**Above-knee leg prosthesis with a microprocessor knee, right side**

**Who and why**
- For people who have lost the right leg above the knee and walk, climb stairs, sit and kneel every day.
- Prosthetists fit it. They must align it and tune it without opening the knee.

**Use**
- Wearers to 120 kg: 1,200 N standing, at heel strike and at toe-off. ISO 10328 tests follow.
- Knee bends 120°.
- Resists bending with 28 N m on the level and 100 N m on stairs, up to 90° of bend. Swings at 400°/s.
- With no power or after a fault, it straightens freely and bends no faster than 75°/s under 60 N m.
- 30 hours on a charge.
- Kneeling: 600 N on the knee's front.
- Pivoting: 40 N m about the shin.
- −10 to 40 °C, rain and sweat. No wires outside.

**Size and mass**
- Whole leg at most 4.2 kg.
- Knee at most 80 mm wide and 115 mm deep when straight, to go under trousers.
- Stump ends 120 mm or more above the knee centre.
- Reference wearer: knee centre 495 mm above the floor; foot about 265 × 90 mm, to match the sound one. Other heights must be possible.

**Must fit the clinic's modular parts**
- Shin tube 34 mm outside, 2 mm wall.
- Pyramid couplings: 25 mm dome radius, 17 mm across the top flats, 14° flanks, set up to 7° each way.
- Socket pattern: four M6 on a 36 mm square.
- Silicone suction liner, size 30.

**Business**
- 1,000 legs a year.
- Making cost at most €3,500 a leg, without fitting.
- We have a machine shop, printing and assembly. Regular suppliers cover castings, forgings, sheet metal, mouldings, composites, rubber, springs, heat treatment, plating, electronics and orthopaedic components.

**Design reasoning**

**What the leg must carry**

1. **Toe-off sets the structure.** I take the load under the ball of the foot, 147 mm ahead of the tube, so 1,200 N × 0.147 m = 177 N m. The 34 × 2 mm tube has a section modulus of 1,520 mm³ and bears 116 MPa. In 7075-T6, which yields near 500 MPa, that is a factor of 4.3. The higher ISO 10328 loads still have to be set against it.

2. **Stairs set the knee.** It must absorb 100 N m while bending, yet offer little drag in swing.

**Braking without driving**

3. **A controlled damper, no drive motor.** A 0.5 N m motor needs 200:1 to hold 100 N m. At 400°/s (67 rpm) its rotor would have to turn at 13,300 rpm, and it would drag in every swing. It also costs a large motor, gearbox and battery. A damper needs power only to move and hold its valves.

4. **A piston, not a vane.** A vane on the knee axis, 40 mm wide between radii of 8 and 22 mm, needs 119 bar for 100 N m. A 24 mm piston on a 20.7 mm lever needs 107 bar. Pressures are close, but the vane has long straight edges to seal. The piston has one O-ring.

5. **Linkage.** A 22 mm crank, 30° above level, drives a damper whose lower pin lies 129 mm below the axis. The stroke is 34.7 mm, and dead centre falls at 121°, just past full bend. The relief valve opens at 150 bar: 15 MPa × 452 mm² = 6.8 kN.

| Bend | Lever | Most braking |
|---|---|---|
| 0° | 17.1 mm | 116 N m |
| 30° | 21.6 mm | 147 N m |
| 60° | 20.7 mm | 141 N m |
| 80° | 16.5 mm | 112 N m |
| 90° | 13.3 mm | 90 N m |

6. **Two rotary valves.** Bending and straightening each get a spool, so they are set separately. At 400°/s the piston moves up to 69 ml/s, hence a 3 mm slot for swing; 0.5 mm notches meter stance. A spool asks 0.018 to 0.03 N m. Its 12 mm gear motor gives 0.03 rated and 0.06 peak, and makes the 80° throw at 1,300°/s in 0.06 s.

7. **Springs choose the safe state.** Without current they open the extension valve and turn the flexion valve onto a 0.25 mm orifice. At 30° of bend I estimate 23°/s under 60 N m; where the lever is shorter, the knee yields faster. A 0.4 mm orifice would allow 60°/s there, but 85 when straight and 125 at 90°. The oil is filtered to 10 µm before filling, so that dirt doesn't block so small a hole. An orifice depends little on oil temperature.

8. **Oil and return.** The entering rod displaces 2.7 ml, which moves a 22 mm sprung accumulator piston 7.2 mm. A spring of 1.93 N/mm under the main piston brings the shin forward with 0.7 N m when straight and 1.7 at most, fading to almost nothing at full bend. It works at every stride, so it is shot-peened and preset outside.

**A knee that fits under trousers**

9. **One frame.** Milled 7075 holds the axle, damper and tube. A forging would need dies and still need most of this machining, which doesn't suit 1,000 a year or the cost aim.

10. **Axle.** Two 12 mm needle bearings share 6.8 kN. With 3.4 kN at each and 11 mm to the middle of the frame's arm, the axle bears 221 MPa. PTFE washers take side thrust.

11. **Stops.** At straight, the head's nose lands on a TPU pad standing 0.8 mm proud, then about 1.5° later on metal. At 120° the head's cheeks meet shoulders in the frame.

12. **Room beside the damper.** The cell lies in the inner flank and the board in the outer. The knee is 68.5 mm wide over its axle screws and about 100 mm deep over the rear rubber guard.

13. **Leads.** All run inside. Those from cell, gauge and damper pass 8 mm holes with their plugs on; slit bushes and silicone then close the holes. The damper's three leads are fixed to its flank and bow freely as it swings. Foam gaskets seal both bays.

14. **Kneeling.** Ribs and screw bosses carry the knee cap's lower edge straight onto the head.

**From stump to floor**

15. **Pyramids in stainless 420, at 33 HRC.** Titanium would save about two fifths of their mass, but the mass limit allows steel and the cost aim favours it. The set screws hold 177 N m at 29.9 mm from the dome's centre: 5.9 kN. That bends the 12.3 mm neck with about 113 MPa, or some 150 at the root radius; this steel yields at 800.

16. **Socket.** It differs for every wearer, so PA12 powder printing needs no tool. A stem on its adapter lifts the socket's base 73.5 mm above the knee axis to clear the shin at full bend. The liner's inside begins at 108.5 mm.

17. **Height and toe-out.** The tube is cut to length (233 mm here) and clamped at both ends with M5 screws.

18. **Foot.** Bought carbon leaves, rated for 125 kg, form forefoot and heel. Developing our own laminate wouldn't pay at this volume. A foam wedge supports the heel leaf; I estimate 14 mm of sink at 1,200 N. A phenolic shim keeps carbon and aluminium apart.

**Making a thousand a year**

- Frame, head, cylinder, clamp ring, foot block: milled 7075. Tools must reach every pocket, so inside corners are round.
- Cylinder bores: honed, hard anodised, lapped. Spools: hardened, ground and lapped to 0.008 mm of play.
- Axle, pins, rod, guide, piston, gland nut: turned.
- Covers and foot skin: moulded in ASA or TPU, with mostly even walls and draft on ribs and posts.
- Anchor plate: cut from sheet. Gaskets: die-cut foam.

**Bought in**

Liner, suction valve, carbon leaves, bearings, bushes, seals, valve motors, relief valve, sensors, magnet, charging socket, fasteners, and a 3.7 V, 1 Ah cell in a hard case.

**Putting it together and getting back in**

1. Build the damper: checks, relief valve, accumulator, valves with motors, spring, then rod. Fill under vacuum and plug the galleries.
2. Fit pyramid, bearings and washers to the head. Pin the damper to it, then glue in the ring magnet.
3. Fit sensors, pad, gaskets, board and cell to the frame.
4. Bring head and damper in from behind, passing the plugs through the rear hole. Push in axle and lower pin.
5. Plug and seal the leads; fit cap and covers.
6. Build the foot, lower the shell over it and bond the sole. Add ankle adapter, cuff and tube.
7. Clamp the tube in the knee, fit the socket and align.

For service, a fingernail lifts the front cover. Each side cover also has one screw. The cuff slides up the tube to free the ankle screws.

**Check against the brief**

- 1,200 N and ISO 10328: tube and pyramid calculated; whole leg to be tested.
- 120° bend: met; the shoulders stop it there, before dead centre at 121°.
- 28 N m on the level: met, with at least 90 N m to hand up to 90°.
- 100 N m on stairs to 90°: **missed**. It holds to about 85°; 90° gives 90 N m. Near 120° the lever is only 0.6 mm, so the damper hardly brakes there. This is the price of a short crank with a full bend. A longer, steeper crank and a longer damper must give at least 17 mm of lever from straight to 90°: 15 MPa × 452 mm² × 17 mm = 115 N m. The knee's depth and its drag in swing then have to be checked again.
- 400°/s swing: to be tested.
- Safe state: free straightening is to be tested. The 75°/s limit is **missed** beyond about 98° of bend: speed goes with the lever to the power −1.5, so 23°/s at 30° becomes about 33 when straight, 49 at 90°, 71 at 98° and still more beyond, and the wearer can fall. Before release, the new crank must keep at least 12 mm of lever all the way to 120°. The orifice then allows about 56°/s, and the relief valve stays shut under 60 N m: 6.8 kN × 12 mm = 82 N m. The model doesn't yet have the longer, steeper crank or the longer damper.
- 30 h: 3.7 Wh allows 0.12 W on average, but a valve motor takes 0.45 A × 3 V = 1.35 W as it turns. A day's moving and holding must be summed, then tested.
- Kneeling: about 16 MPa on the lower ribs and bosses; to be tested.
- 40 N m pivoting: about 128 N m of ideal grip at the knee clamp; both clamps to be tested.
- Temperature, rain and sweat: to be tested.
- No outside wires: met.
- 4.2 kg: met by estimate at 3.4 kg. The steel couplings may bring it near 3.7 kg; to be weighed.
- Knee 80 × 115 mm: met, 68.5 × 100 mm.
- Stump at 120 mm: met, 108.5 mm needed.
- Knee height and foot size: met, 495 mm and about 264 × 90 mm.
- Modular parts and 7° alignment: met. Tube, dome, flats, flanks and M6 pattern have the clinic's sizes, and at 7° both ways the pyramid clears its receiver by 0.2 mm.
- Tuning without opening: met, by Bluetooth.
- €3,500: not costed; suppliers' prices and machining times must be added up before release. The undriven knee, steel couplings, milling without dies and bought leaves serve it.
- Other weak spots: the return spring's life depends on good peening, and very wide sockets may touch the rear guard at full bend. The spring's fatigue life is still to be calculated and cycle-tested. Such sockets need a longer adapter stem, which isn't in the model yet; the stump leaves 11.5 mm for it. With the ankle tilted fully, the key for its front or rear screw, whichever points lower, has to press the foot shell's soft rim down.

design.py (build123d, millimetres) builds the pieces and their assembly, and ends with product, the parts list, where each made piece names the folder of its shop programs. Its other words: bodies: what moves as one, the first standing still; joins: how the copies of a body hold; joints: a tree, each at 0 in the pose drawn; after: joints that move first; holds_by: the pair that keeps a setting, or hand, or load; lifted: off the floor for this move; stops: copies that meet at the end of a range; loops: pins that close a linkage; springs: their two ends; cables: drawn only; order: each copy with the way it comes from, and how far; show: about six seconds of the product at work; stands: false if it is held, hung or bolted down; mounted: what a wall, door or bench holds; carries: the load of its use; yearly: how many are made in a year; spec: the ratings, loads, sizes and flows of such a product; drives: what moves each axis. Part 1 of 4:

FILE: design.py
"""Right above-knee prosthesis with a microprocessor knee: socket, damped knee, tube and spring foot.

The wearer faces -x; -y is the inner side. Knee pieces have their origin on the knee axis, damper pieces on the
damper's lower pin, pyramid pieces at the centre of the dome, foot pieces on the floor under the tube.
"""
import functools
import math

from build123d import *


# ---- Leg
KNEE_Z = 495  # knee axis above the floor
ANKLE_Z = 82  # centre of the ankle dome: a key reaches its set screws over the shell's rim
TOE_OUT = 10
FLEXION = 120
ALIGN = 7  # tilt of each pyramid joint, each way
TUBE_D, TUBE_WALL = 34, 2  # modular 34 mm prosthetic tube
TUBE_BORE = TUBE_D + 0.05
SLIT = 1.6

# ---- Modular pyramid and its receiver
DOME_R, DOME_BASE, DOME_RIM = 25, 12, 13
PYRAMID_D, PYRAMID_TOP, PYRAMID_AF, FLANK = 21, 34.5, 17, 14
TAPER_Z, TAPER_D = 26, 18  # from that height the corners taper to this diameter, and clear the receiver's bore at full tilt in both planes
PYRAMID_NECK = math.sqrt(DOME_R**2 - (PYRAMID_D / 2) ** 2)
DOME_D = 2 * math.sqrt(DOME_R**2 - DOME_RIM**2)
ROOT_Z, ROOT_R = 23.3, 2  # the flanks end in a radius; the neck is 12.3 square
PILOT_D, PILOT_L, PILOT_PLAY = 20, 7.5, 0.04  # a pilot centres the pyramid, a dowel clocks it, and an M10 screw of class 12.9 draws it down with 60 N m
BOLT_D, BOLT_L, BOLT_THREAD, BOLT_DOWN, BOLT_WAY = 10, 16, 12.5, 13.5, 17
LOCK_D, LOCK_L, LOCK_Y, LOCK_DOWN = 4, 10, 15, 6.5
LOCK_BORE, LOCK_WAY = LOCK_D - 0.02, LOCK_D + 0.2
RECEIVER_D, RECEIVER_BORE, SEAT_D = 44, 30, 37
SEAT_LOW, SEAT_HIGH = (math.sqrt(DOME_R**2 - (d / 2) ** 2) for d in (SEAT_D, RECEIVER_BORE))
GRIP_Z, SET_SCREW_L = 29, 16  # where the four M8 screws meet the flanks
GRIP_R = PYRAMID_AF / 2 - (PYRAMID_TOP - GRIP_Z) * math.tan(math.radians(FLANK))
RECEIVER_TOP, STEM_D = 31.5, 35  # the socket adapter's stem lifts the socket clear of the shin at full bend and full tilt
FLANGE_Z, FLANGE_TOP, FLANGE_AF, FLANGE_D, SCALLOP_R, SCALLOP_AT = 48, 53.5, 48, 62, 12, 31.5
SOCKET_HOLES = 36  # four M6 on the standard 36 mm square
SLEEVE_D, SLEEVE_SEAT, SLEEVE_TOP = 38, 33, 60  # ankle adapter
LUG_W, LUG_H, LUG_END = 16, 14, 5.5  # clamp lugs; the end stands so far beyond the screw
SLEEVE_SCREW_X, SLEEVE_SLIT_Z = 24, 48
SAW_D = 40  # slitting saw that cuts the clamps

# ---- Frame; each facet is three points on the outer side, mirrored on the inner
BOSS_R, FRAME_HALF, FRAME_BLEND = 22, 33, 3
LEDGE_Z, FRAME_END = -27, -178
FRONT_TOP, FRONT_LOW = (-37, -26), (-24.5, -136)
SIDE_UPPER = [(0, FRAME_HALF, -18), (9, FRAME_HALF, -18), (0, 30, -100)]
SIDE_LOWER = [(0, 30, -100), (9, 30, -100), (0, 21, -156)]
CHEEK = [(FRONT_TOP[0], 14.5, FRONT_TOP[1]), (FRONT_LOW[0], 11.5, FRONT_LOW[1]), (-20.5, 31, -20)]
FRAME_FACETS = [[(FRONT_TOP[0], 0, FRONT_TOP[1]), (FRONT_TOP[0], 9, FRONT_TOP[1]), (FRONT_LOW[0], 0, FRONT_LOW[1])],
                [(0, FRAME_HALF, 0), (9, FRAME_HALF, 0), (0, FRAME_HALF, 9)], CHEEK, SIDE_UPPER, SIDE_LOWER]
BACK_X = 39
SEAM = [(-45, LEDGE_Z), (-36, LEDGE_Z), (-17, -5)]  # the knee cap lies along it
FRAME_BACK = [(15, -12), (9, -34), (BACK_X, -77), (BACK_X, -108), (20, -158)]
NOTCH_R = 7
NECK_D, NECK_Z, NECK_FLARE = 41, -156, 33
SPIGOT_D, SPIGOT_Z = 38, -158
TUBE_STOP, DRAIN_D = -147, 12
YOKE_HALF, YOKE_FRONT, THROAT_HALF, YOKE_R = 22.6, -26, 14.6, 5.5  # room for the head
YOKE_LEAD_IN, PIVOT_LEAD_IN = 1, 0.4
CHANNEL_HALF, CHANNEL_R, CHANNEL_END = 17.1, 10, -144  # room for the damper
CHANNEL_FRONT = (-24.5, -21)  # its floor at the top and at the bottom
AXLE_D, AXLE_SEAT = 12, 29.5
AXLE_CAP_D, AXLE_CAP_T, AXLE_CAP_DISH = 32, 4.5, 15
PIN_D, PIN_AT, PIN_SEAT = 8, (-3, -129), 23
PIN_CAP_D, PIN_CAP_T = 16, 9
VENT_AT, VENT_L, VENT_W, VENT_FLOOR = (-15.5, -125), 13, 3.4, 12
BAY = [(-11, -37), (-25, -50), (-18.5, -103), (-8, -114), (28, -105), (33, -83), (15.5, -54)]  # side inserts
TONGUE, TONGUE_Y = [(22, -75), (BACK_X - 1, -77), (BACK_X - 1, -90), (22, -95)], 28.6  # it reaches back over the frame
BAY_FLOOR, BAY_R = 19.6, 5
BAY_PEGS = [(-11, -45), (26.5, -83.5), (23.8, -100), (-2, -107.2), (-14, -97), (-17.3, -70)]
KEEPER_AT, KEEPER_HEAD = (26, -65.5), (11, 1.5)  # the low head of a shoulder screw holds the long upper edge of each side cover down
KEEPER_SEAT, KEEPER_SHOULDER, KEEPER_L, KEEPER_THREAD = 30.4, (4, 2), 4, 5
GASKET_W, GASKET_T, GASKET_SET = 3, 1.5, 1  # closed-cell foam under each side cover's rim: width, thickness free and fitted
PRY_AT, PRY_W, PRY_DEEP = (35.5, -91.5), 6, 1.5  # a notch under each tongue and under the front insert's end takes a nail
PEG_D, PEG_L, BARB_D, BARB_AT = 3, 3.3, 3.6, BAY_FLOOR - CHANNEL_HALF  # a barb springs out behind a thin wall and bites in a thick one
LEAD_D, LEAD_FRONT, LEAD_REAR, LEAD_BORE = 8, (-16, -53), (19, -95), 5  # the leads pass with their plugs on, the widest 7 x 2.8; then a slit bush lines the hole
BOARD_POSTS, POST_D, POST_H = [(-3, -59), (12.8, -79.6)], 5, 1.5
INSERT_AT, INSERT_L, INSERT_W, INSERT_R = 4, 77, (25, 17), 2.2  # front insert, measured down the front face
INSERT_T, INSERT_PEGS = 2.2, [(-6.5, -11), (6.5, -11), (0, -74)]
GAUGE_AT, GAUGE_POCKET, GAUGE_LEAD, GAUGE_WAY = -38, (11, 30, 1.6), -27, 4.5
GAUGE, GAUGE_MIDDLE, GAUGE_TABS = (8, 14, 0.5), -41, -35
BACK_HOLES_Y, BACK_PEG_Z, BACK_SCREW_Z = 23, -84, -103
SENSOR_AT, SENSOR_D, SENSOR_L, SENSOR_WELL = (-6, 20.3), 4, 12, 28  # the probe goes up its well from the bay, and is potted there
BUMPER, BUMPER_X, PAD_R, BUMPER_PROUD = (7, 23, 3), -28.2, 3.4, 0.8  # it lies in a pocket; 1.5 degrees past straight the nose lands on the metal beside it
BUMPER_FLOOR, BUMPER_PLAY, BUMPER_CORNER = LEDGE_Z + BUMPER_PROUD - BUMPER[2], 0.5, 4.2
SHOULDER_X, SHOULDER_Z, SHOULDER_FLOOR, SHOULDER_R = 4, -32, -37, 4.2  # at full bend the head's cheeks meet a shoulder on each side

# ---- Knee head
HEAD_HALF, NOSE_HALF, HUB_R = 21.5, 14, 21
HEAD_TOP, HEAD_BACK, NOSE_X, NOSE_Z = 26, 22, -31, LEDGE_Z + BUMPER_PROUD
PYRAMID_X = -6  # ahead of the knee axis
PLINTH_D, PLINTH_TOP = 41, 32
CRANK, CRANK_ANGLE, EAR_R = 22, 30, 9  # dead centre lies at 121 degrees, past full bend
CRANK_AT = (CRANK * math.cos(math.radians(CRANK_ANGLE)), CRANK * math.sin(math.radians(CRANK_ANGLE)))
FORK_W, FORK_X, FORK_TOP, FORK_R = 11, 9.5, 23.5, 4.2
ROD_WAY_X, ROD_WAY_TOP = 7.5, -8.5  # under the axle the fork is deeper, for the leaning rod
BEARING_SEAT, BEARING_L = 15.97, 10  # R6 in light metal for an HK1210
CRANK_PIN_D = PIN_D - 0.02  # 8 f7, as its wrapped bush asks
CRANK_BORE = CRANK_PIN_D - 0.03
MAGNET_D, MAGNET_BORE, MAGNET_T = 35, 26, 3
MAGNET_GROOVE = (MAGNET_BORE - 0.1, MAGNET_D + 0.1, MAGNET_T + 0.1)
WASHER_D, WASHER_T, WASHER_SUNK = 24, 2, 1  # each thrust washer is pressed into a recess of its cheek
WASHER_SEAT = WASHER_D - 0.1
CUP_Y = HEAD_HALF - WASHER_SUNK - 0.5 - BEARING_L  # the cups' inner ends lie on a spacer, which also keeps dirt out
CAP_SCREW_Y, CAP_SCREW_Z, CAP_SCREW_SEAT, CAP_SCREW_WAY = 9.3, -13, -27, 4.8

# ---- Covers
WALL, GAP = 2.2, 0.2
CAP_CREASE, CAP_TOP, CAP_LOW = (-43.5, 13), (-33.5, 30.5), (-37.3, -26)
CAP_FACETS = [[(CAP_CREASE[0], 0, CAP_CREASE[1]), (CAP_CREASE[0], 9, CAP_CREASE[1]), (CAP_LOW[0], 0, CAP_LOW[1])],
              [(CAP_CREASE[0], 0, CAP_CREASE[1]), (CAP_CREASE[0], 9, CAP_CREASE[1]), (CAP_TOP[0], 0, CAP_TOP[1])],
              [(CAP_CREASE[0], 13, CAP_CREASE[1]), (CAP_LOW[0], 14.5, CAP_LOW[1]), (-23, 31, -8)],
              [(CAP_CREASE[0], 13, CAP_CREASE[1]), (CAP_TOP[0], 17, CAP_TOP[1]), (-24, 30, 18)],
              [(CAP_TOP[0], 0, CAP_TOP[1]), (CAP_TOP[0], 9, CAP_TOP[1]), (0, 0, CAP_TOP[1] + 1)],
              [(-24, 31, 0), (-24, 31, 9), (0, 32, 0)]]
CAP_BACK, CAP_OPENING = -17, 44
CAP_SWING = 2.2  # degrees past straight before the cap would meet the frame
CAP_RIB_Y, CAP_RIBS = 5.6, [(7, 18), (-20.5, 7)]  # middle and height; the lower pair backs the edge that is knelt on
SIDE_WALL, SIDE_TOP = 1.8, 31.5
SIDE_RIM, SIDE_TONGUE = BAY_FLOOR + GASKET_SET, TONGUE_Y + GAP  # a side cover seats on its posts
SIDE_FACETS = [[(x, y + 0.5, z) for x, y, z in CHEEK], [(0, SIDE_TOP, -103), (9, SIDE_TOP, -103), (0, FRAME_HALF, -45)],
               [(-8, 28.5, -114), (28, 29.7, -105), (-8, 32, -107)], [(BACK_X, 30.5, -77), (BACK_X, 30.2, -90), (22, 32.2, -84)]]
CHARGE_AT, CHARGE_D, CHARGE_L = (-3, -52.5), 7, 5
BUZZER_AT, SOUND_D, MEMBRANE_D = (8.3, -96), 2.5, 7  # a hole over the buzzer lets its sound out, and a membrane keeps water out
REAR_FACETS = [[(0, 31.6, -18), (BACK_X, 30.4, -18), (BACK_X, 28.7, -100)], [(BACK_X, 28.7, -100), (0, 30, -100), (0, 21, -156)],
               [(56, 0, -77), (56, 9, -77), (50, 0, -108)], [(50, 0, -108), (50, 9, -108), (37.5, 0, -146)],
               [(56, 13, -77), (50, 15, -108), (42.5, 29, -77)], [(50, 15, -108), (37.5, 10, -146), (40.5, 27.5, -108)],
               [(37.5, 0, -147), (37.5, 9, -147), (20, 0, -149)]]
REAR_EDGE = [(24.5, -1), (33, -11), (36, -45), (44, -68), (47, -88), (59, -100)]
REAR_SCREW_SEAT = BACK_X + 2.2
STOP_W, STOP_T, STOP_LEG = 18, 3, 9  # flexion bumper: it guards the rear cover's edge against wider sockets
RING_D, RING_H, RING_SCREW_X = 45, 20, 27

# ---- Damper: x runs rearward, z up the rod
SPAN = math.dist(CRANK_AT, PIN_AT)  # between the pins, knee straight
LEAN = math.degrees(math.atan2(CRANK_AT[0] - PIN_AT[0], CRANK_AT[1] - PIN_AT[1]))
STROKE = SPAN - (math.hypot(*PIN_AT) - CRANK)
BORE, ROD_D, BODY_R = 24, 10, 16
BODY_FOOT, BORE_END, BODY_TOP = -7, 12, 96
RECESS_D, RECESS_Z, NIPPLE_D, NIPPLE_L = 22, 7, 17.5, 4  # a recess in the floor and a spigot on the piston keep the spring 1.2 off the honed wall
WAIST_Z, DECK_Z, TOWER_Z, TOWER_X, BODY_BACK = 24, 39, 86, 26, 43.5
BODY_CORNER = [(37.5, BODY_R), (BODY_BACK, 11.5)]
TOE_CUT = 11  # the front lower corner is cut off at 45 degrees
FLANK_Y, FLANK_R, FLANK_POCKET = 12.5, 3.2, [(7, 32), (27, 32), (27, 95), (19, 95), (19, 72), (7, 72)]  # the motors' leads loop in it
SEAL_LEAD_IN, SEAL_SLOPE = 0.5, 30
GUIDE_D, GUIDE_Z, GUIDE_L, NUT_D, NUT_L = 26, 79, 10, 28, 7
SEAL_D, SEAL_L = 18, 6  # groove for a 10 x 18 x 5 U-cup
PISTON_TOP, PISTON_L, PISTON_GROOVE = 77.5, 9, 2
EYE_R, EYE_W, EYE_NECK, EYE_STUD, BUSH_D = 9, 10.6, 11, 9, 10
ROD_L = SPAN - EYE_NECK - PISTON_TOP + 2  # it stands 2 deep in the piston
# Each port crosses its spool's bore, and a groove round the spool joins its two mouths, so that pressure doesn't push the spool aside.
PORT_Z, PORT_D, PORT_PLUG_D, PORT_PLUG_L = 31, 4.3, 5, 5.5
VALVE_X, VALVE_Y, SPOOL_D, VALVE_FLOOR = 32.5, 7, 8, 25.5
SPOOL_PLAY = 0.008  # each spool is lapped to its bore; 0.005 are left at -10 degrees C
SPOOL_END, SPOOL_LAND, SPOOL_TOP, SPINDLE_D = 26.5, 36, 49.4, 3
SLOT_W, SLOT_TOP = 3, 31.2  # across the spool's end: 5 mm2 at each mouth for the swing
NOTCH_W, NOTCH_AT, NOTCH_Z = 0.5, 3.1, 30.6  # a saw cut leads each mouth of the slot and meters the stance: 0 to 0.6 mm2 over 17 degrees
ORIFICE_D, ORIFICE_ANGLE = 0.25, 126  # safety orifice, level with the notches; it faces the flexion port when the spool rests
BALANCE = (6.4, 32.4, 1)  # root, start, width
WEEP_D, WEEP_AT = 0.8, 2.1  # drains the room under the spindle's seal
SLIT_W, SLIT_FLOOR = 1, 46.6  # in the spindle's end, for the spring's leg and the motor's tang
VALVE_REST, VALVE_TURN = {1: -100, -1: 20}, 80  # from slot to port: without current the flexion valve is on its orifice and the extension valve open
VALVE_LOCK = 18  # so far from its rest the flexion valve covers orifice and notches; the notches open from 28, the slot from 46
GLAND_Z, GLAND_FLANGE, GLAND_BORE = SPOOL_LAND + 0.1, (11, 1), SPINDLE_D + 0.1
LIP_SEAL_D, LIP_SEAL_L = 5, 1.5  # PTFE on the ground spindle: it doesn't stick after standing
HOME_D, HOME_L = 1.5, 10  # a cross pin in the spindle swings in a window of the motor plate; the encoder counts from its rest
HOME_BORE, HOME_Z = HOME_D + 0.05, DECK_Z + GLAND_FLANGE[1] + 0.05 + HOME_D / 2
WINDOW_R, WINDOW_TOP, WINDOW_CORNER, SPRING_ROOM = 6, 42.5, 1.05, 7
# return spring of a valve: 16 N mm at rest, 28 at the other end; seal, idle gear motor and side load hold back with 9 at most
COIL_WIRE, COIL_D, COIL_TURNS, COIL_PITCH, COIL_Z, COIL_BEND, COIL_TIP, COIL_WOUND = 0.6, 5.8, 8, 0.62, 41.9, 1.2, 4.8, 105
GALLERY_X, GALLERY_Y, GALLERY_D, CHECK_Z, CHECK_D, CHECK_L, BALL_D = 20.5, 6.5, 6, 27, 3.8, 3.5, 4.5
PLUG_D, PLUG_L, PLUG_HEAD, PLUG_NECK, PLUG_SEAT, PLUG_KEY = 8, 6, (10.6, 2), (6.7, 1.5), 8.3, (4, 3)  # M8 x 1, with an O-ring under its head
LIMITER_D, LIMITER_L, LIMITER_Z = 6.5, 18, 55  # relief valve in the flexion gallery; it opens to the rod side
RETURN_X, RETURN_Y = 31.8, 6.3
CROSSOVER_AT, CROSSOVER_D, CROSSOVER_Z, CROSSOVER_W = (9.3, 3), 20, 75, 3  # joins the rod side to both galleries
RELIEF_D, RELIEF_Z = BORE + 0.8, CROSSOVER_Z - 0.3  # the piston's O-ring goes in clear of the crossover's edge
STORE_X, STORE_D, STORE_TOP, STORE_BOSS_R = 25.5, 22, 23, 14  # accumulator
STORE_CAP_D, STORE_CAP_L, FLOAT_TOP, FLOAT_L = 24, 5, 20.5, 7
FLOAT_PLAY = 0.2  # acetal outgrows the bore by 0.15 at 95 degrees C
POCKET_D, FLOAT_POCKET, CAP_FLOOR = 17.6, 4.4, 1.6  # seats of its spring
PULL_D, PULL_THREAD, PULL_BOSS, PULL_WAY = 3, 4.5, 7, 3.4  # for filling, an M3 screw through the cap draws the piston off its roof
FLOAT_TRAVEL = STROKE * (ROD_D / STORE_D) ** 2  # the rest of its way takes the oil's swell from -20 to 95 degrees C
PLATE_T, PLATE_ROOF, PLATE_SCREW_X = 11.5, 1.7, 4.4
MOTOR_D, MOTOR_L, MOTOR_BOSS, MOTOR_SCREWS, MOTOR_THREAD, TANG = 12, 35, (6, 1), 9.5, 3, (0.8, 2.8)
HOOD_WALL, HOOD_HALF, HOOD_BACK, HOOD_R, HOOD_SCREW = 1.6, 15.4, 41, 6, (15.5, 13.2)
BALL_Z = CHECK_Z - (GALLERY_D - CHECK_D) / 2 / math.tan(math.radians(59)) + math.sqrt(BALL_D**2 - CHECK_D**2) / 2  # on the edge of its hole
CHECK_SPRING_Z = BALL_Z + 1.12
# springs: wire, outside, active coils, free length, fitted length
MAIN_SPRING = (1.9, 21.6, 9, 82, PISTON_TOP - PISTON_L - RECESS_Z)  # music wire with ground ends, shot-peened and preset: it works at every stride
STORE_SPRING = (1.5, 17.2, 3.5, 31.5, FLOAT_TOP - FLOAT_L + FLOAT_POCKET - BODY_FOOT - CAP_FLOOR)  # 0.7 bar with the knee straight
CHECK_SPRING = (0.35, 4.6, 24, 28, LIMITER_Z - CHECK_SPRING_Z)  # the balls lift at 0.12 bar
LONG_CHECK_SPRING = (0.35, 4.6, 36, 54, TOWER_Z - PLUG_L - CHECK_SPRING_Z)

# ---- Electronics
BOARD_T, BOARD_R, BOARD_HOLE = 1.0, 1, 2.2
BOARD = [(-10, -55), (12.5, -55), (22.8, -71), (22.8, -90.4), (14, -90.4), (14, -102), (2, -104), (-10, -104)]
PLUGS = {"cell": (-5.6, -65.4), "charge": (4.4, -58.8), "angle": (2.4, -65.4), "gauge": (-5.2, -71.2), "flexion": (19.3, -74.1), "extension": (19.3, -85.1), "damper": (14.4, -65.2)}
THIN_LEAD, MOTOR_LEAD, LEAD_BEND, BOW_R = 0.8, 1.6, 5.2, 7  # diameters; radius of a fixed bend, and of the bow that follows the damper's swing
PROBE, PROBE_AT = (3, 5, 3), (23, 83.3)  # thermistor on the cylinder's flank: width, length, thickness; x and z on the damper
BEAD, BEAD_AT = (8, 4, 4.2), (26, 77)  # silicone that fixes the damper's three leads to its flank, likewise
LOOP_Y, BAY_LEAD_Y = 15, 26.6  # the planes that they lie in, beside the cylinder and over the board
FLANK_LEADS = {"flexion": (27.7, MOTOR_LEAD), "extension": (26, MOTOR_LEAD), "damper": (24.7, THIN_LEAD)}  # x in the silicone, diameter
CELL, CELL_AT, CELL_LEAN, PAD_T = (30, 42, 8), (3, -81.3), 10, 0.8
CELL_PAD = (CELL[0] + 2, CELL[1] + 2, 3)  # width, length, corner

# ---- Foot; rows: instep point, sole or heel point, inner and outer half width, fullness above and below, widest line
FOOT_ROWS = [((-208, 18), (-208, 13), 9, 3, 2, 2, 0.5), ((-205.5, 23), (-205.5, 7.5), 21, 10, 2.1, 2.3, 0.5),
             ((-197, 29), (-197, 2.5), 33, 21, 2.2, 2.8, 0.47), ((-180, 35), (-180, 0), 43, 32, 2.3, 3.6, 0.42),
             ((-155, 39.5), (-152, 0), 49, 39, 2.3, 4, 0.38), ((-128, 44), (-118, 0), 48, 41, 2.3, 4, 0.36),
             ((-104, 54), (-83, 1), 41, 39, 2.3, 3.6, 0.35), ((-85, 67), (-43, 2), 35, 36, 2.3, 3.6, 0.36),
             ((-71, 79), (-3, 0), 34, 34, 2.3, 3.8, 0.39), ((-63, 86), (31, 0), 34, 34, 2.3, 3.6, 0.42),
             ((-58, 90), (50, 10), 34, 34, 2.3, 3, 0.44), ((-54, 93), (56, 36), 34, 34, 2.2, 2.6, 0.47),
             ((-51, 96), (51, 68), 35, 35, 2.1, 2.4, 0.52), ((-47, 100), (47, 100), 35, 35, 2.1, 2.4, 0.55)]
SHELL_TOP = 97
SHELL_WALL, INSOLE_Z, HEEL_LIP, TOE_LIP = 2.4, 5, 35, -183
CUFF_ROWS = [(91, -1, 40.5, 30.5), (98, -1, 40.5, 30.5), (105, 0, 37.5, 30), (112, 1, 35, 29.4), (119, 2, 33.5, 29), (126, 3, 32, 28.6)]  # z, middle, half length, half width
CUFF_TOP, CUFF_SLOPE, CUFF_WALL = 114, 8, 2
CUFF_FLANGE, CUFF_BEAD = (1.5, 1.5), (0.5, 1.6)  # they take the shell's rim between them: how far out, how high
# The two leaves are a foot maker's carbon and epoxy springs; the keel thins toward its toe
KEEL_T, KEEL_RAMP_T, KEEL_BALL_T, KEEL_TOE_T = 8, 6.5, 4.5, 3.5
KEEL_Z, KEEL_BACK, KEEL_FLAT, KEEL_SLOPE, KEEL_R = 69, 28, 54, 36, (64, 64)
KEEL_TOE, KEEL_W, TOE_R, TOE_SPLIT = 40, 50, 20, (8, 36)
HEEL_T, HEEL_W, HEEL_LAP, HEEL_FALL, HEEL_R, HEEL_END, HEEL_CORNER = 6, 40, (3, 29), 32, 40, 19, 12
WEDGE_TOP, WEDGE_W, WEDGE_DRAFT = 18, 24, 1.5  # a foam wedge under the ankle takes two fifths of the heel's load; 1200 N sink the heel about 14 mm
HEEL_BOLT_AT, HEEL_BOLT_Y = 15, 10.5  # up the keel's slope
HEEL_WASHER = (6.4, 12, 1.6)  # bore, outside, thickness: under head and nut they spread the bolts' load on the carbon, at 10 N m
BLOCK_L, BLOCK_W, BLOCK_R, BLOCK_SCREWS, BLOCK_THREAD = 52, 43, 16, 35, 17.5
KEEL_HOLE, SHIM_T, SHIM_RIM = 9, 0.5, 1  # a shim that stands out all round keeps the aluminium block off the carbon
COLLAR_D, COLLAR_T, COLLAR_L = 16, 1, 7.5  # shoulder washers do the same for its screws
SOLE_DRAINS, SOLE_DRAIN_D = [(-45, 8), (-45, -8)], 6  # under the arch, clear of the floor

# ---- Socket; rows: height over its base, half depth, half width, fullness, degrees of rise toward the hip
SOCKET_ROWS = [(0, 28, 28, 4, 0), (9, 38.5, 39, 2.3, 0), (20, 44, 45, 2, 0), (50, 50, 52, 2, 0), (105, 59, 62, 2, 0), (170, 67.5, 70.5, 2.1, 8), (234, 73, 76.5, 2.2, 18)]
SOCKET_WALL, SOCKET_FLOOR, LINER_T = 4.5, 20, 4
SOCKET_SWELL, SOCKET_SWELL_H, SOCKET_CORNER = 2.5, 50, 4  # toward the floor the wall grows by so much, and turns into it by a radius
SPACER_D = 12  # the screws draw up on metal sleeves, not on the plastic
# Over the last row the brim rolls outward through a quarter ellipse and ends in a half round; at the back it is the seat of the ischium.
BRIM_RISE, BRIM_REACH = 22, (28, 14, 10, 14)  # of the face that meets the limb: back, front, outer and inner side
ANCHOR_D, ANCHOR_T = 66, 5
LIP_Z, LIP_H, LIP_PRESS = 75, 6, 0.6  # the liner's sealing ring, above the valve
VALVE_PORT_Z, VALVE_PORT_D, VALVE_PORT_Y = 48, 16, -54.5

LOW = (Align.CENTER, Align.CENTER, Align.MIN)
HIGH = (Align.CENTER, Align.CENTER, Align.MAX)
FRONT_LEAN = math.degrees(math.atan2(FRONT_LOW[0] - FRONT_TOP[0], FRONT_TOP[1] - FRONT_LOW[1]))
FRONT = Plane((FRONT_TOP[0], 0, FRONT_TOP[1]), x_dir=(0, -1, 0), z_dir=(-math.cos(math.radians(FRONT_LEAN)), 0, -math.sin(math.radians(FRONT_LEAN))))
THREAD_RUN_OUT = 1.6  # pitches of core hole under a blind thread
PITCH = {1.6: 0.35, 2: 0.4, 2.5: 0.45, 3: 0.5, 4: 0.7, 5: 0.8, 6: 1, 8: 1.25, 10: 1.5}


# ---------------------------------------------------------------- sketches and bodies that pieces share
def side(y):
    """The upright plane at y, with the leg's x and z as its own x and y; it faces the inner side."""
    return Plane.XZ.offset(-y)


def outline(points, radius=0):
    """A face through the points, all corners rounded."""
    face = Face(Wire.make_polygon([(*p, 0) for p in points]))
    face = face if face.normal_at().Z > 0 else Face(Wire.make_polygon([(*p, 0) for p in reversed(points)]))
    return face.fillet_2d(radius, face.vertices()) if radius else face


def near(things, *points):
    return [min(things, key=lambda v: math.dist((v.X, v.Y), p)) for p in points]


def half_section(outside, bore=()):
    """Half the section of a turned piece: rows of (diameter, z), or (diameter, z, radius) at the end of an arc, both lists rising."""
    bore = list(bore) or [(0, outside[0][1]), (0, outside[-1][1])]
    edges = []
    for rows in (outside, bore):
        for a, b in zip(rows, rows[1:]):
            p, q = Vector(a[0] / 2, 0, a[1]), Vector(b[0] / 2, 0, b[1])
            if len(b) == 2:
                edges.append(Edge.make_line(p, q))
            else:
                rise = b[2] - math.sqrt(b[2] ** 2 - (q - p).length ** 2 / 4)
                edges.append(Edge.make_three_point_arc(p, (p + q) / 2 + Vector(0, 1, 0).cross(q - p).normalized() * rise, q))
    edges += [Edge.make_line((a[0] / 2, 0, a[1]), (b[0] / 2, 0, b[1])) for a, b in ((outside[0], bore[0]), (outside[-1], bore[-1])) if a[:2] != b[:2]]
    return Face(Wire.combine(edges)[0])


def groove(root, z, width, rim):
    """The room of a turned groove that starts at z."""
    return Solid.revolve(half_section([(max(root, rim), z), (max(root, rim), z + width)], [(min(root, rim), z), (min(root, rim), z + width)]), 360, Axis.Z)


def drilled(at, way, d, depth, point=118):
    """The room that a drill leaves: full size to depth, then its point."""
    tip = 0 if point == 180 else d / 2 / math.tan(math.radians(point / 2))
    rows = [(d, 0), (d, depth)] + ([(0, depth + tip)] if tip else [])
    return Solid.revolve(half_section(rows), 360, Axis.Z).moved(Plane(at, z_dir=way).location)


def tapped(at, way, d, depth, pitch=None, point=118):
    """A blind thread of that depth, with its core hole under it."""
    pitch = pitch or PITCH[d]
    return drilled(at, way, d - pitch, depth + THREAD_RUN_OUT * pitch, point).fuse(drilled(at, way, d, depth, 180))


def funnel(at, way, d, size, slope=45):
    """The lead-in of a bore: size a side at its mouth, sloping so many degrees to its axis."""
    rows = [(d + 2 * size, 0), (d, size / math.tan(math.radians(slope)))]
    return Solid.revolve(half_section(rows), 360, Axis.Z).moved(Plane(at, z_dir=way).location)


def faceted(facets, inside, inset=0.0, blend=0.0, both=True):
    """A block trimmed by flat facets, each moved in by inset; blend rounds the edges between them."""
    size, inside = 400, Vector(inside)
    solid = Solid.make_box(size, size, size, Plane(inside - Vector(size, size, size) / 2))
    for points in facets:
        for hand in (1, -1) if both else (1,):
            a, b, c = (Vector(x, hand * y, z) for x, y, z in points)
            out = (b - a).cross(c - a).normalized()
            out = out if out.dot(a - inside) > 0 else -out
            if hand == 1 or abs(out.Y) > 1e-6:
                solid = solid.split(Plane(a - out * (inset + blend), z_dir=out), Keep.BOTTOM)
    return solid.solid().offset_3d([], blend, kind=Kind.ARC) if blend else solid


def smooth(rows, count):
    """Rows of numbers at even steps, on curves that pass through the given rows and never overshoot them."""
    rates = [[v - u for u, v in zip(a, b)] for a, b in zip(rows, rows[1:])]
    slopes = [rates[0], *([2 * p * q / (p + q) if p * q > 0 else 0 for p, q in zip(a, b)] for a, b in zip(rates, rates[1:])), rates[-1]]
    out = []
    for i in range(count):
        s = i * (len(rows) - 1) / (count - 1)
        k = min(int(s), len(rows) - 2)
        t = s - k
        out.append([(1 + 2 * t) * (1 - t) ** 2 * a + t * (1 - t) ** 2 * p + t * t * (3 - 2 * t) * b + t * t * (t - 1) * q for a, b, p, q in zip(rows[k], rows[k + 1], slopes[k], slopes[k + 1])])
    return out


def oval(middle, ups, sides, powers, count=12):
    """A closed section round middle. ups and sides: the two vectors each way; powers: 2 an ellipse, 4 nearly square, for each of ups."""
    edges = []
    for up, power, (start, end) in zip(ups, powers, (sides, sides[::-1])):
        points = []
        for k in range(count + 1):
            c, s = math.cos(math.pi * k / count), abs(math.sin(math.pi * k / count))
            points.append(middle + ((start if c > 0 else end) * abs(c) + up * s) * (abs(c) ** power + s**power) ** (-1 / power))
        way = up * (math.pi / count)
        edges.append(Edge.make_spline(points, [way, -way], parameters=list(range(count + 1)), scale=False))
    return Wire(edges)


def level_oval(z, x, depth, width, power):
    return oval(Vector(x, 0, z), (Vector(depth, 0, 0), Vector(-depth, 0, 0)), (Vector(0, width, 0), Vector(0, -width, 0)), (power, power))


# ---------------------------------------------------------------- frame
def frame_side_view():
    with BuildSketch() as view:
        add(outline([*SEAM, *FRAME_BACK, (-45, SPIGOT_Z)]))
        Circle(BOSS_R)
        fillet(near(view.vertices(), (-20, -8), (14, -17), FRAME_BACK[1], SEAM[1]), NOTCH_R)
        fillet(near(view.vertices(), *FRAME_BACK[2:4]), 2 * NOTCH_R)
    return view.sketch


def channel_floor(z):
    top, low = CHANNEL_FRONT
    return top + (low - top) * (z - LEDGE_Z) / (CHANNEL_END + CHANNEL_R - LEDGE_Z)


def channel():
    """The damper's room: open at the back, with round corners."""
    with BuildPart() as room:
        with BuildSketch(Plane.XZ):
            add(outline([*((channel_floor(z), z) for z in (LEDGE_Z + 15, CHANNEL_END)), (70, CHANNEL_END), (70, LEDGE_Z + 15)]))
        extrude(amount=CHANNEL_HALF, both=True)
        fillet([e for e in room.edges() if e.center().X < 69 and e.center().Z < LEDGE_Z], CHANNEL_R)
    return room.part


def insert_outline(inset=0.0):
    (a, b), top, low = (w / 2 - inset for w in INSERT_W), -INSERT_AT - inset, inset - INSERT_AT - INSERT_L
    return outline([(-a, top), (-b, low), (b, low), (a, top)], INSERT_R - inset)


def gauge_pocket():
    with BuildSketch() as pocket:
        with Locations((0, GAUGE_AT)):
            RectangleRounded(*GAUGE_POCKET[:2], INSERT_R)
    return pocket.sketch


def bay_outline(inset=0.0):
    face = outline(BAY, BAY_R)
    return Face(face.outer_wire().offset_2d(-inset)) if inset else face


def slit_room(x, z, way):
    """What the slitting saw takes, centred at x, coming along z from the open end (way: +1 if that lies above)."""
    with BuildPart() as room:
        with BuildSketch(Plane.XZ):
            SlotCenterPoint((x, z + way * 20), (x, z), SAW_D)
        extrude(amount=SLIT / 2, both=True)
    return room.part


def yoke_plan():
    with BuildSketch() as plan:
        with Locations((YOKE_FRONT, 0)):
            RectangleRounded(90, 2 * YOKE_HALF, YOKE_R, align=(Align.MIN, Align.CENTER))
        Rectangle(100, 2 * THROAT_HALF)
    return plan.sketch


def shoulder_view():
    """From behind: the room that the head's cheeks swing into."""
    return outline([(YOKE_HALF, SHOULDER_FLOOR), (YOKE_HALF, LEDGE_Z + 10), (-YOKE_HALF, LEDGE_Z + 10), (-YOKE_HALF, SHOULDER_FLOOR)], SHOULDER_R)


def yoke_lead_in():
    """From behind: the chamfer on the cheeks' tops."""
    return outline([(hand * (YOKE_HALF + rise), BOSS_R - YOKE_LEAD_IN + rise) for hand, rise in ((1, 0), (1, 2), (-1, 2), (-1, 0))])


def bumper_pocket():
    with BuildSketch() as pocket:
        with Locations((BUMPER_X - BUMPER[0] / 2 - BUMPER_PLAY, 0)):
            RectangleRounded(20, BUMPER[1] + 2 * BUMPER_PLAY, BUMPER_CORNER, align=(Align.MIN, Align.CENTER))
    return pocket.sketch


def tongue_notch():
    with BuildSketch() as notch:
        SlotCenterPoint((BACK_X, PRY_AT[1]), PRY_AT, PRY_W)
    return notch.sketch


def insert_notch():
    with BuildSketch() as notch:
        with Locations((0, -INSERT_AT - INSERT_L)):
            RectangleRounded(PRY_W + 2, PRY_W - 1, INSERT_R)
    return notch.sketch


def frame_body():
    return faceted(FRAME_FACETS, (0, 0, -70), blend=FRAME_BLEND)


SPIGOT_SLIT = (TUBE_D / 2 + SAW_D / 2 - 1.5, SPIGOT_Z - 8)
NECK = [(SPIGOT_D, FRAME_END), (SPIGOT_D, SPIGOT_Z), (NECK_D, SPIGOT_Z), (NECK_D, NECK_Z), (NECK_D + 2 * 56 * math.tan(math.radians(NECK_FLARE)), NECK_Z + 56)]
TUBE_SOCKET = [(TUBE_BORE + 1, FRAME_END), (TUBE_BORE, FRAME_END + 0.5), (TUBE_BORE, TUBE_STOP), (DRAIN_D, TUBE_STOP), (DRAIN_D, CHANNEL_END + 2)]
PIVOTS = [((0, 0), AXLE_D, AXLE_CAP_D + GAP, AXLE_SEAT), (PIN_AT, PIN_D, PIN_CAP_D + GAP, PIN_SEAT)]  # place, bore, cap's seat and its y
TONGUE_SEAT = [(x + 5 * (x > 30), z + (GAP if z > -80 else -GAP)) for x, z in TONGUE]
PEG_HOLE, FRONT_HOLE, BACK_THREAD = 5, 15, 7  # depths
KEEPER_SPOT = KEEPER_SHOULDER[0] + GAP


@functools.cache
def frame_skin():
    with BuildPart() as skin:
        extrude(Plane.XZ * frame_side_view(), amount=FRAME_HALF + 1, both=True)
        add(frame_body(), mode=Mode.INTERSECT)
        revolve(half_section([*NECK[2:], (NECK[-1][0], 40)]), Axis.Z, mode=Mode.INTERSECT)
        revolve(half_section(NECK[:2]), Axis.Z)
    return skin.part


@functools.cache
def make_frame():
    with BuildPart() as frame:
        add(frame_skin())
        # yoke and throat for the head, channel for the damper
        extrude(Plane.XY.offset(LEDGE_Z) * yoke_plan(), amount=60, mode=Mode.SUBTRACT)
        add(channel(), mode=Mode.SUBTRACT)
        extrude(Plane.YZ.offset(SHOULDER_X) * shoulder_view(), amount=BACK_X, mode=Mode.SUBTRACT)
        extrude(Plane.YZ * yoke_lead_in(), amount=BOSS_R, both=True, mode=Mode.SUBTRACT)
        extrude(Plane.XY.offset(BUMPER_FLOOR) * bumper_pocket(), amount=BUMPER[2], mode=Mode.SUBTRACT)
        # tube socket with its lead-in, drain and slit
        revolve(half_section(TUBE_SOCKET), Axis.Z, mode=Mode.SUBTRACT)
        add(slit_room(*SPIGOT_SLIT, -1), mode=Mode.SUBTRACT)
        for hand in (1, -1):
            inward = (0, -hand, 0)
            # axle and lower pin, with the seats of their caps
            for (x, z), bore, cap, seat in PIVOTS:
                add([drilled((x, hand * 40, z), inward, cap, 40 - seat, 180), drilled((x, hand * 40, z), inward, bore, 40, 180),
                     funnel((x, hand * seat, z), inward, bore, PIVOT_LEAD_IN)], mode=Mode.SUBTRACT)
            # bay for cell or board, its cover's peg holes and screw, and the vent slot
            extrude(side(hand * BAY_FLOOR) * bay_outline(), amount=20, dir=(0, hand, 0), mode=Mode.SUBTRACT)
            extrude(side(hand * TONGUE_Y) * outline(TONGUE_SEAT), amount=10, dir=(0, hand, 0), mode=Mode.SUBTRACT)
            extrude(side(hand * (TONGUE_Y - PRY_DEEP)) * tongue_notch(), amount=10, dir=(0, hand, 0), mode=Mode.SUBTRACT)
            add([drilled((x, hand * BAY_FLOOR, z), inward, PEG_D, PEG_HOLE) for x, z in BAY_PEGS], mode=Mode.SUBTRACT)
            add([drilled((x, hand * BAY_FLOOR, z), inward, LEAD_D, 6) for x, z in [LEAD_FRONT] + [LEAD_REAR] * (hand > 0)], mode=Mode.SUBTRACT)
            seat = (KEEPER_AT[0], hand * KEEPER_SEAT, KEEPER_AT[1])
            add([drilled(seat, (0, hand, 0), KEEPER_SPOT, 5, 180), tapped(seat, inward, 3, KEEPER_THREAD)], mode=Mode.SUBTRACT)
            with BuildSketch(side(hand * VENT_FLOOR)):
                with Locations(VENT_AT):
                    SlotOverall(VENT_L, VENT_W, rotation=90)
            extrude(amount=-hand * 20, mode=Mode.SUBTRACT)
            # rear cover's peg and screw
            add([drilled((BACK_X, hand * BACK_HOLES_Y, BACK_PEG_Z), (-1, 0, 0), PEG_D, PEG_HOLE - 1), tapped((BACK_X, hand * BACK_HOLES_Y, BACK_SCREW_Z), (-1, 0, 0), 3, BACK_THREAD)], mode=Mode.SUBTRACT)
        # posts for the board
        with BuildSketch(side(BAY_FLOOR)):
            with Locations(*BOARD_POSTS):
                Circle(POST_D / 2)
        extrude(amount=-POST_H)
        add([drilled((x, BAY_FLOOR + POST_H, z), (0, -1, 0), 2, 6, 180) for x, z in BOARD_POSTS], mode=Mode.SUBTRACT)
        # front: seat of the insert, pocket of the strain gauge, pegs and lead
        extrude(FRONT.offset(1) * insert_outline(), amount=-INSERT_T - 1, mode=Mode.SUBTRACT)
        extrude(FRONT * gauge_pocket(), amount=-INSERT_T - GAUGE_POCKET[2], mode=Mode.SUBTRACT)
        extrude(FRONT.offset(1) * insert_notch(), amount=-INSERT_T - PRY_DEEP - 1, mode=Mode.SUBTRACT)
        add([drilled(FRONT.from_local_coords((x, y, 0)), -FRONT.z_dir, PEG_D, FRONT_HOLE) for x, y in INSERT_PEGS], mode=Mode.SUBTRACT)
        add(drilled(FRONT.from_local_coords((0, GAUGE_LEAD, 0)), -FRONT.z_dir, GAUGE_WAY, FRONT_HOLE), mode=Mode.SUBTRACT)
        # well of the angle sensor, which opens into the board's bay
        add(drilled((*SENSOR_AT, LEDGE_Z), (0, 0, -1), SENSOR_D, SENSOR_WELL), mode=Mode.SUBTRACT)
    return frame.part


# ---------------------------------------------------------------- covers
def cap_body(inset=0.0):
    return faceted(CAP_FACETS, (-20, 0, 0), inset, blend=4 - inset)


def cap_side_view():
    """Its rim follows the frame's seam, swung past straight."""
    with BuildSketch() as view:
        add(outline([(-50, LEDGE_Z), (CAP_BACK, LEDGE_Z), (CAP_BACK, 40), (-50, 40)]))
        add(Face(frame_side_view().face().outer_wire().offset_2d(GAP)).rotate(Axis.Z, -CAP_SWING), mode=Mode.SUBTRACT)
    return view.sketch


def cap_room():
    """The hollow of the knee cap, round its two screw bosses and the ribs that bear on the head."""
    with BuildPart() as room:
        add(cap_body(WALL))
        for y in (CAP_SCREW_Y, -CAP_SCREW_Y):
            with BuildSketch(Plane.YZ.offset(NOSE_X)):
                with Locations((y, CAP_SCREW_Z)):
                    Circle(2.5)
            extrude(amount=-14, taper=-1, mode=Mode.SUBTRACT)
            with BuildSketch(Plane.YZ.offset(NOSE_X)):
                for z, height in CAP_RIBS:
                    with Locations((math.copysign(CAP_RIB_Y, y), z)):
                        Rectangle(1, height)
            extrude(amount=-14, taper=-0.6, mode=Mode.SUBTRACT)
            add(drilled((NOSE_X, y, CAP_SCREW_Z), (-1, 0, 0), 1.75, 6.2, 180))
    return room.part


def cap_opening():
    """Room for the pyramid's plinth."""
    return drilled((PYRAMID_X, 0, HEAD_TOP - 2), (0, 0, 1), CAP_OPENING, 40, 180)


@functools.cache
def make_knee_cap():
    with BuildPart() as cap:
        extrude(Plane.XZ * cap_side_view(), amount=40, both=True)
        add(cap_body(), mode=Mode.INTERSECT)
        add(cap_room(), mode=Mode.SUBTRACT)
        add(cap_opening(), mode=Mode.SUBTRACT)
    return cap.part


def peg(at, way, barbed=True):
    """A moulded peg with a lead-in. A soft one is tight in its hole and has a barb; a plain one only locates."""
    stem = [(PEG_D + 0.1, 0), (PEG_D + 0.1, BARB_AT - 0.15), (BARB_D, BARB_AT), (BARB_D, BARB_AT + 0.2)] if barbed else [(PEG_D - 0.1, 0), (PEG_D - 0.1, PEG_L - 0.5)]
    return Solid.revolve(half_section([*stem, (PEG_D - 0.5, PEG_L)]), 360, Axis.Z).moved(Plane(at, z_dir=way).location)


def make_front_cover():
    with BuildPart() as cover:
        extrude(insert_outline(GAP / 2), amount=-INSERT_T)
        chamfer(cover.faces().sort_by(Axis.Z)[-1].edges(), 0.4)
        add([peg((x, y, -INSERT_T), (0, 0, -1)) for x, y in INSERT_PEGS])
    return cover.part


def side_face(inset=0.0):
    return faceted(SIDE_FACETS, (0, 0, -80), inset, blend=6 - inset, both=False)


def side_body(inset=0.0, tongue=None):
    """A side cover as a solid body; tongue: the y of its tongue's underside."""
    with BuildPart() as body:
        extrude(side(SIDE_RIM) * bay_outline(inset + GAP), amount=-15, taper=1)
        if tongue:
            extrude(side(tongue) * outline(TONGUE, 1), amount=-15)
        add(side_face(inset), mode=Mode.INTERSECT)
    return body.part


@functools.cache
def side_cover():
    with BuildPart() as cover:
        add(side_body(tongue=SIDE_TONGUE))
        add(side_body(SIDE_WALL), mode=Mode.SUBTRACT)
        with BuildSketch(side(BAY_FLOOR)):
            with Locations(*BAY_PEGS):
                Circle(PEG_D / 2 + 0.3)
        posts = extrude(amount=-15, taper=-1, mode=Mode.PRIVATE)
        add(posts & side_face(SIDE_WALL / 2))
        add([peg((x, BAY_FLOOR, z), (0, -1, 0)) for x, z in BAY_PEGS])
    return cover.part


def make_outer_side_cover():
    with BuildPart() as cover:
        add(side_cover())
        add([drilled((x, 40, z), (0, -1, 0), d, 40 - BAY_FLOOR - 5, 180) for (x, z), d in ((CHARGE_AT, CHARGE_D), (BUZZER_AT, SOUND_D))], mode=Mode.SUBTRACT)
    return cover.part


def make_inner_side_cover():
    with BuildPart() as cover:
        add(side_cover())
        mirror(about=Plane.XZ, mode=Mode.REPLACE)
    return cover.part


GASKET_INSETS = (GAP / 2, GAP / 2 + GASKET_W)


def make_bay_gasket():
    rim, hole = (bay_outline(inset) for inset in GASKET_INSETS)
    with BuildPart() as gasket:
        extrude(rim - hole, amount=GASKET_T, dir=(0, 0, 1))
    return gasket.part


def rear_body(inset=0.0):
    return faceted(REAR_FACETS, (20, 0, -90), inset, blend=5 - inset)

def rear_side_view():
    with BuildSketch() as view:
        add(outline([*REAR_EDGE, (REAR_EDGE[-1][0], -152), (5, -152), (5, REAR_EDGE[0][1])]))
        fillet(near(view.vertices(), *REAR_EDGE[1:-1]), 12)
        add(Face(frame_side_view().face().outer_wire().offset_2d(GAP)), mode=Mode.SUBTRACT)
    return view.sketch


def rear_screw_holes():
    return [drilled((60, y, BACK_SCREW_Z), (-1, 0, 0), d, 60 - x, 180) for y in (BACK_HOLES_Y, -BACK_HOLES_Y) for d, x in ((6.2, REAR_SCREW_SEAT), (3.4, BACK_X))]


@functools.cache
def make_rear_cover():
    with BuildPart() as cover:
        extrude(Plane.XZ * rear_side_view(), amount=40, both=True)
        add(rear_body(), mode=Mode.INTERSECT)
        add(rear_body(WALL), mode=Mode.SUBTRACT)
        for y in (BACK_HOLES_Y, -BACK_HOLES_Y):  # bosses that bear on the frame
            with BuildSketch(Plane.YZ.offset(BACK_X)):
                with Locations((y, BACK_SCREW_Z)):
                    Circle(4.2)
                with Locations((y, BACK_PEG_Z)):
                    Circle(PEG_D / 2 + 0.3)
            bosses = extrude(amount=12, taper=-1, mode=Mode.PRIVATE)
            add(bosses & rear_body(WALL / 2))
            add(peg((BACK_X, y, BACK_PEG_Z), (-1, 0, 0), barbed=False))
        add(rear_screw_holes(), mode=Mode.SUBTRACT)
    return cover.part


def flexion_bumper_view():
    """An angle section that lies on the rear cover's top edge and down its back."""
    (x0, _, z0), _, (x1, _, z1) = REAR_FACETS[2]
    down, edge = Vector(x1 - x0, z1 - z0).normalized(), (Vector(REAR_EDGE[-1]) - Vector(REAR_EDGE[-2])).normalized()
    out, up = Vector(-down.Y, down.X), Vector(-edge.Y, edge.X)
    corner = Vector(x0, z0) + down * ((Vector(REAR_EDGE[-2]) - Vector(x0, z0)).dot(up) / down.dot(up))
    inner, outer = corner - edge * (WALL / edge.dot(out)), corner + edge * (WALL / edge.dot(out))
    points = [corner, corner + down * STOP_LEG, corner + down * STOP_LEG + out * WALL, outer + up * STOP_T, inner + up * STOP_T, inner]
    return [(p.X, p.Y) for p in points]


def make_flexion_bumper():
    with BuildPart() as bumper:
        extrude(Plane.XZ * outline(flexion_bumper_view()), amount=STOP_W / 2, both=True)
    return bumper.part


def make_extension_bumper():
    with BuildPart() as bumper:
        with BuildSketch():
            RectangleRounded(*BUMPER[:2], PAD_R)
        extrude(amount=BUMPER[2])
    return bumper.part


# ---------------------------------------------------------------- knee head, axle and pins
# the face of each cheek that lies on the frame's shoulder at full bend
STOP_FACE = [tuple(Vector(SHOULDER_X, z).rotate(Axis.Z, FLEXION))[:2] for z in (0, SHOULDER_Z)]


EAR_SLOPE = CRANK_ANGLE - math.degrees(math.acos((HUB_R - EAR_R) / CRANK))  # a tangent joins ear and hub


def polar(r, angle, centre=(0, 0)):
    return centre[0] + r * math.cos(math.radians(angle)), centre[1] + r * math.sin(math.radians(angle))


def head_view(nose):
    """The head from the side: its cheeks, or its narrower middle with the nose and the crank's ears."""
    with BuildSketch() as view:
        Circle(HUB_R)
        add(outline([(-HUB_R, 0), *STOP_FACE, (HEAD_BACK, HEAD_TOP), (-HUB_R, HEAD_TOP)]))
        if nose:
            add(outline([(NOSE_X, NOSE_Z), (-19, NOSE_Z), (3, -20.7), (0, HEAD_TOP), (NOSE_X + 3.5, HEAD_TOP), (NOSE_X, 18)]))
            with Locations(CRANK_AT):
                Circle(EAR_R)
            add(outline([(0, HEAD_TOP), (HEAD_BACK, HEAD_TOP), STOP_FACE[1], polar(EAR_R, 20, CRANK_AT), polar(EAR_R, EAR_SLOPE, CRANK_AT), polar(HUB_R, EAR_SLOPE)]))
        else:
            fillet(near(view.vertices(), (16, 14)), 5.4)
    return view.sketch


def fork_view(top):
    """From behind: the slot for the rod and its eye."""
    return outline([(y * FORK_W / 2, z) for y, z in ((1, top), (-1, top), (-1, -40), (1, -40))], FORK_R)


@functools.cache
def make_knee_head():
    with BuildPart() as head:
        extrude(Plane.XZ * head_view(False), amount=HEAD_HALF, both=True)
        extrude(Plane.XZ * head_view(True), amount=NOSE_HALF, both=True)
        with Locations((PYRAMID_X, 0, HEAD_TOP)):
            Cylinder(PLINTH_D / 2, PLINTH_TOP - HEAD_TOP, align=LOW)
        extrude(Plane.YZ.offset(FORK_X) * fork_view(FORK_TOP), amount=30, dir=(1, 0, 0), mode=Mode.SUBTRACT)
        extrude(Plane.YZ.offset(ROD_WAY_X) * fork_view(ROD_WAY_TOP), amount=10, dir=(1, 0, 0), mode=Mode.SUBTRACT)
        with Locations(Plane.XZ):
            add(Solid.revolve(half_section(lead_in(BEARING_SEAT, WASHER_SUNK - HEAD_HALF, HEAD_HALF - WASHER_SUNK, 0.5)), 360, Axis.Z), mode=Mode.SUBTRACT)
            add(groove(MAGNET_GROOVE[0], -HEAD_HALF, MAGNET_GROOVE[2], MAGNET_GROOVE[1]), mode=Mode.SUBTRACT)
        add([drilled((0, hand * HEAD_HALF, 0), (0, -hand, 0), WASHER_SEAT, WASHER_SUNK, 180) for hand in (1, -1)], mode=Mode.SUBTRACT)
        add(drilled((CRANK_AT[0], HEAD_HALF, CRANK_AT[1]), (0, -1, 0), CRANK_BORE, 2 * HEAD_HALF), mode=Mode.SUBTRACT)
        add(pyramid_seat(PYRAMID_X, PLINTH_TOP), mode=Mode.SUBTRACT)
        for y in (CAP_SCREW_Y, -CAP_SCREW_Y):
            add([drilled((30, y, CAP_SCREW_Z), (-1, 0, 0), CAP_SCREW_WAY, 30 - CAP_SCREW_SEAT, 180), drilled((NOSE_X, y, CAP_SCREW_Z), (1, 0, 0), 2.4, 6)], mode=Mode.SUBTRACT)
    return head.part


SPACER = (BEARING_SEAT - 0.12, AXLE_D + 0.5, 2 * CUP_Y)  # outside, bore, length


def make_bearing_spacer():
    return turned((chamfered(SPACER[0], 0, SPACER[2], 0.4), [(SPACER[1], 0), (SPACER[1], SPACER[2])]))


def lead_in(d, z0, z1, c):
    """Rows of a bore that is chamfered at both mouths."""
    return [(d + 2 * c, z0), (d, z0 + c), (d, z1 - c), (d + 2 * c, z1)]


def chamfered(d, z0, z1, c):
    """Rows of a round that is chamfered at both ends."""
    return [(d - 2 * c, z0), (d, z0 + c), (d, z1 - c), (d - 2 * c, z1)]


def pyramid_seat(x, z):
    """Under a pyramid that stands at that place: holes for its pilot and dowel, and its screw's way from below."""
    top, down = (x, 0, z), (0, 0, -1)
    return [drilled(top, down, PILOT_D, PILOT_L + 0.5, 180), funnel(top, down, PILOT_D, 0.5), drilled(top, down, BOLT_D + 0.5, BOLT_DOWN, 180),
            drilled((x, 0, z - BOLT_DOWN), down, BOLT_WAY, 60, 180), drilled((x, LOCK_Y, z), down, LOCK_BORE, LOCK_DOWN + 0.5)]


# shafts of ground bar with a hardened skin, tapped at both ends in the soft core: diameter, length, thread, thread depth
# Axle and pin are as long as their caps' seats lie apart: the screws draw up on their ends and don't pinch the frame's cheeks.
AXLE = (AXLE_D, 2 * AXLE_SEAT, 5, 10)
LOWER_PIN = (PIN_D, 2 * PIN_SEAT, 4, 9)
ROD = (ROD_D, ROD_L, 6, 11)


def shaft(d, length, thread, depth):
    with BuildPart() as part:
        revolve(half_section(chamfered(d, 0, length, 0.5)), Axis.Z)
        add([tapped((0, 0, 0), (0, 0, 1), thread, depth), tapped((0, 0, length), (0, 0, -1), thread, depth)], mode=Mode.SUBTRACT)
    return part.part


def make_axle():
    return shaft(*AXLE)


def make_lower_pin():
    return shaft(*LOWER_PIN)


UPPER_PIN = chamfered(CRANK_PIN_D, 0, 2 * NOSE_HALF, 0.6)


def make_upper_pin():
    return turned((UPPER_PIN,))


def make_piston_rod():
    return shaft(*ROD)


AXLE_CAP = (chamfered(AXLE_CAP_D, 0, AXLE_CAP_T, 0.5), [(5.5, 0), (5.5, 2), (AXLE_CAP_DISH - 1, 2), (AXLE_CAP_DISH - 1, AXLE_CAP_T - 1), (AXLE_CAP_DISH + 1, AXLE_CAP_T)])
PIN_CAP = ([(PIN_CAP_D - 0.6, 0), (PIN_CAP_D, 0.3), (PIN_CAP_D, PIN_CAP_T - 1.5), (PIN_CAP_D - 3, PIN_CAP_T, 1.5)], [(4.5, 0), (4.5, 4.6), (8, 4.6), (8, PIN_CAP_T)])


def make_axle_cap():
    with BuildPart() as cap:
        revolve(half_section(*AXLE_CAP), Axis.Z)
    return cap.part


def make_pin_cap():
    with BuildPart() as cap:
        revolve(half_section(*PIN_CAP), Axis.Z)
    return cap.part


# ---------------------------------------------------------------- pyramids, adapters, tube
PILOT_END, PILOT = DOME_BASE - PILOT_L, PILOT_D - PILOT_PLAY
PYRAMID = [(PILOT - 1.2, PILOT_END), (PILOT, PILOT_END + 0.6), (PILOT, DOME_BASE), (DOME_D, DOME_BASE), (DOME_D, DOME_RIM),
           (PYRAMID_D, PYRAMID_NECK, DOME_R), (PYRAMID_D, TAPER_Z), (TAPER_D, PYRAMID_TOP)]
ROOT = (PYRAMID_AF / 2 - (PYRAMID_TOP - ROOT_Z) * math.tan(math.radians(FLANK)), ROOT_Z)  # where a flank meets its floor
LOCK_HOLE = LOCK_L - LOCK_DOWN + 0.5
RECEIVER = [(SEAT_D + 3, SEAT_LOW), (RECEIVER_D, SEAT_LOW + 3.5)]
SEAT = [(SEAT_D, SEAT_LOW), (RECEIVER_BORE, SEAT_HIGH, DOME_R)]
STEM_Z, STEM_FOOT = RECEIVER_TOP + 5, 1.5
SOCKET_ADAPTER = ([*RECEIVER, (RECEIVER_D, RECEIVER_TOP), (STEM_D, STEM_Z), (STEM_D, FLANGE_Z - STEM_FOOT), (STEM_D + 2 * STEM_FOOT, FLANGE_Z), (FLANGE_D, FLANGE_Z), (FLANGE_D, FLANGE_TOP)],
                  [*SEAT, (RECEIVER_BORE, FLANGE_TOP)])
ANKLE_ADAPTER = ([*RECEIVER, (RECEIVER_D, SLEEVE_SEAT - 2), (SLEEVE_D, SLEEVE_SEAT + 3), (SLEEVE_D, SLEEVE_TOP)],
                 [*SEAT, (RECEIVER_BORE, SLEEVE_SEAT), (TUBE_BORE, SLEEVE_SEAT), (TUBE_BORE, SLEEVE_TOP - 0.5), (TUBE_BORE + 1, SLEEVE_TOP)])
SLEEVE_SLIT = (TUBE_D / 2 + SAW_D / 2 - 1.5, SLEEVE_SLIT_Z)
SOCKET_SCREWS = [(i * SOCKET_HOLES / 2, j * SOCKET_HOLES / 2) for i in (1, -1) for j in (1, -1)]
# each set screw's tip on its flank; z points out along the screw
GRIPS = [Rot(0, 0, 90 * k) * Pos(GRIP_R, 0, GRIP_Z) * Rot(0, 90 + FLANK, 0) for k in range(4)]
TUBE_L = KNEE_Z + TUBE_STOP - ANKLE_Z - SLEEVE_SEAT


def flank_view():
    """What is milled away beside one flank."""
    with BuildSketch() as view:
        with Locations(Pos(*ROOT) * Rot(0, 0, -FLANK)):
            RectangleRounded(16, 16, ROOT_R, align=(Align.MIN, Align.MIN))
    return view.sketch


def make_pyramid():
    with BuildPart() as pyramid:
        revolve(half_section(PYRAMID), Axis.Z)
        for k in range(4):
            extrude(Rot(0, 0, 90 * k) * (Plane.XZ * flank_view()), amount=15, both=True, mode=Mode.SUBTRACT)
        add([tapped((0, 0, PILOT_END), (0, 0, 1), BOLT_D, BOLT_THREAD, point=180), drilled((0, LOCK_Y, DOME_BASE), (0, 0, 1), LOCK_WAY, LOCK_HOLE)], mode=Mode.SUBTRACT)
    return pyramid.part


def set_screw_holes():
    return [drilled((0, 0, 0), (0, 0, 1), 8, 20, 180).moved(grip) for grip in GRIPS]


def flange_plan():
    with BuildSketch() as plan:
        Rectangle(FLANGE_AF, FLANGE_AF)
        with PolarLocations(SCALLOP_AT, 4):
            Circle(SCALLOP_R, mode=Mode.SUBTRACT)
    return plan.sketch
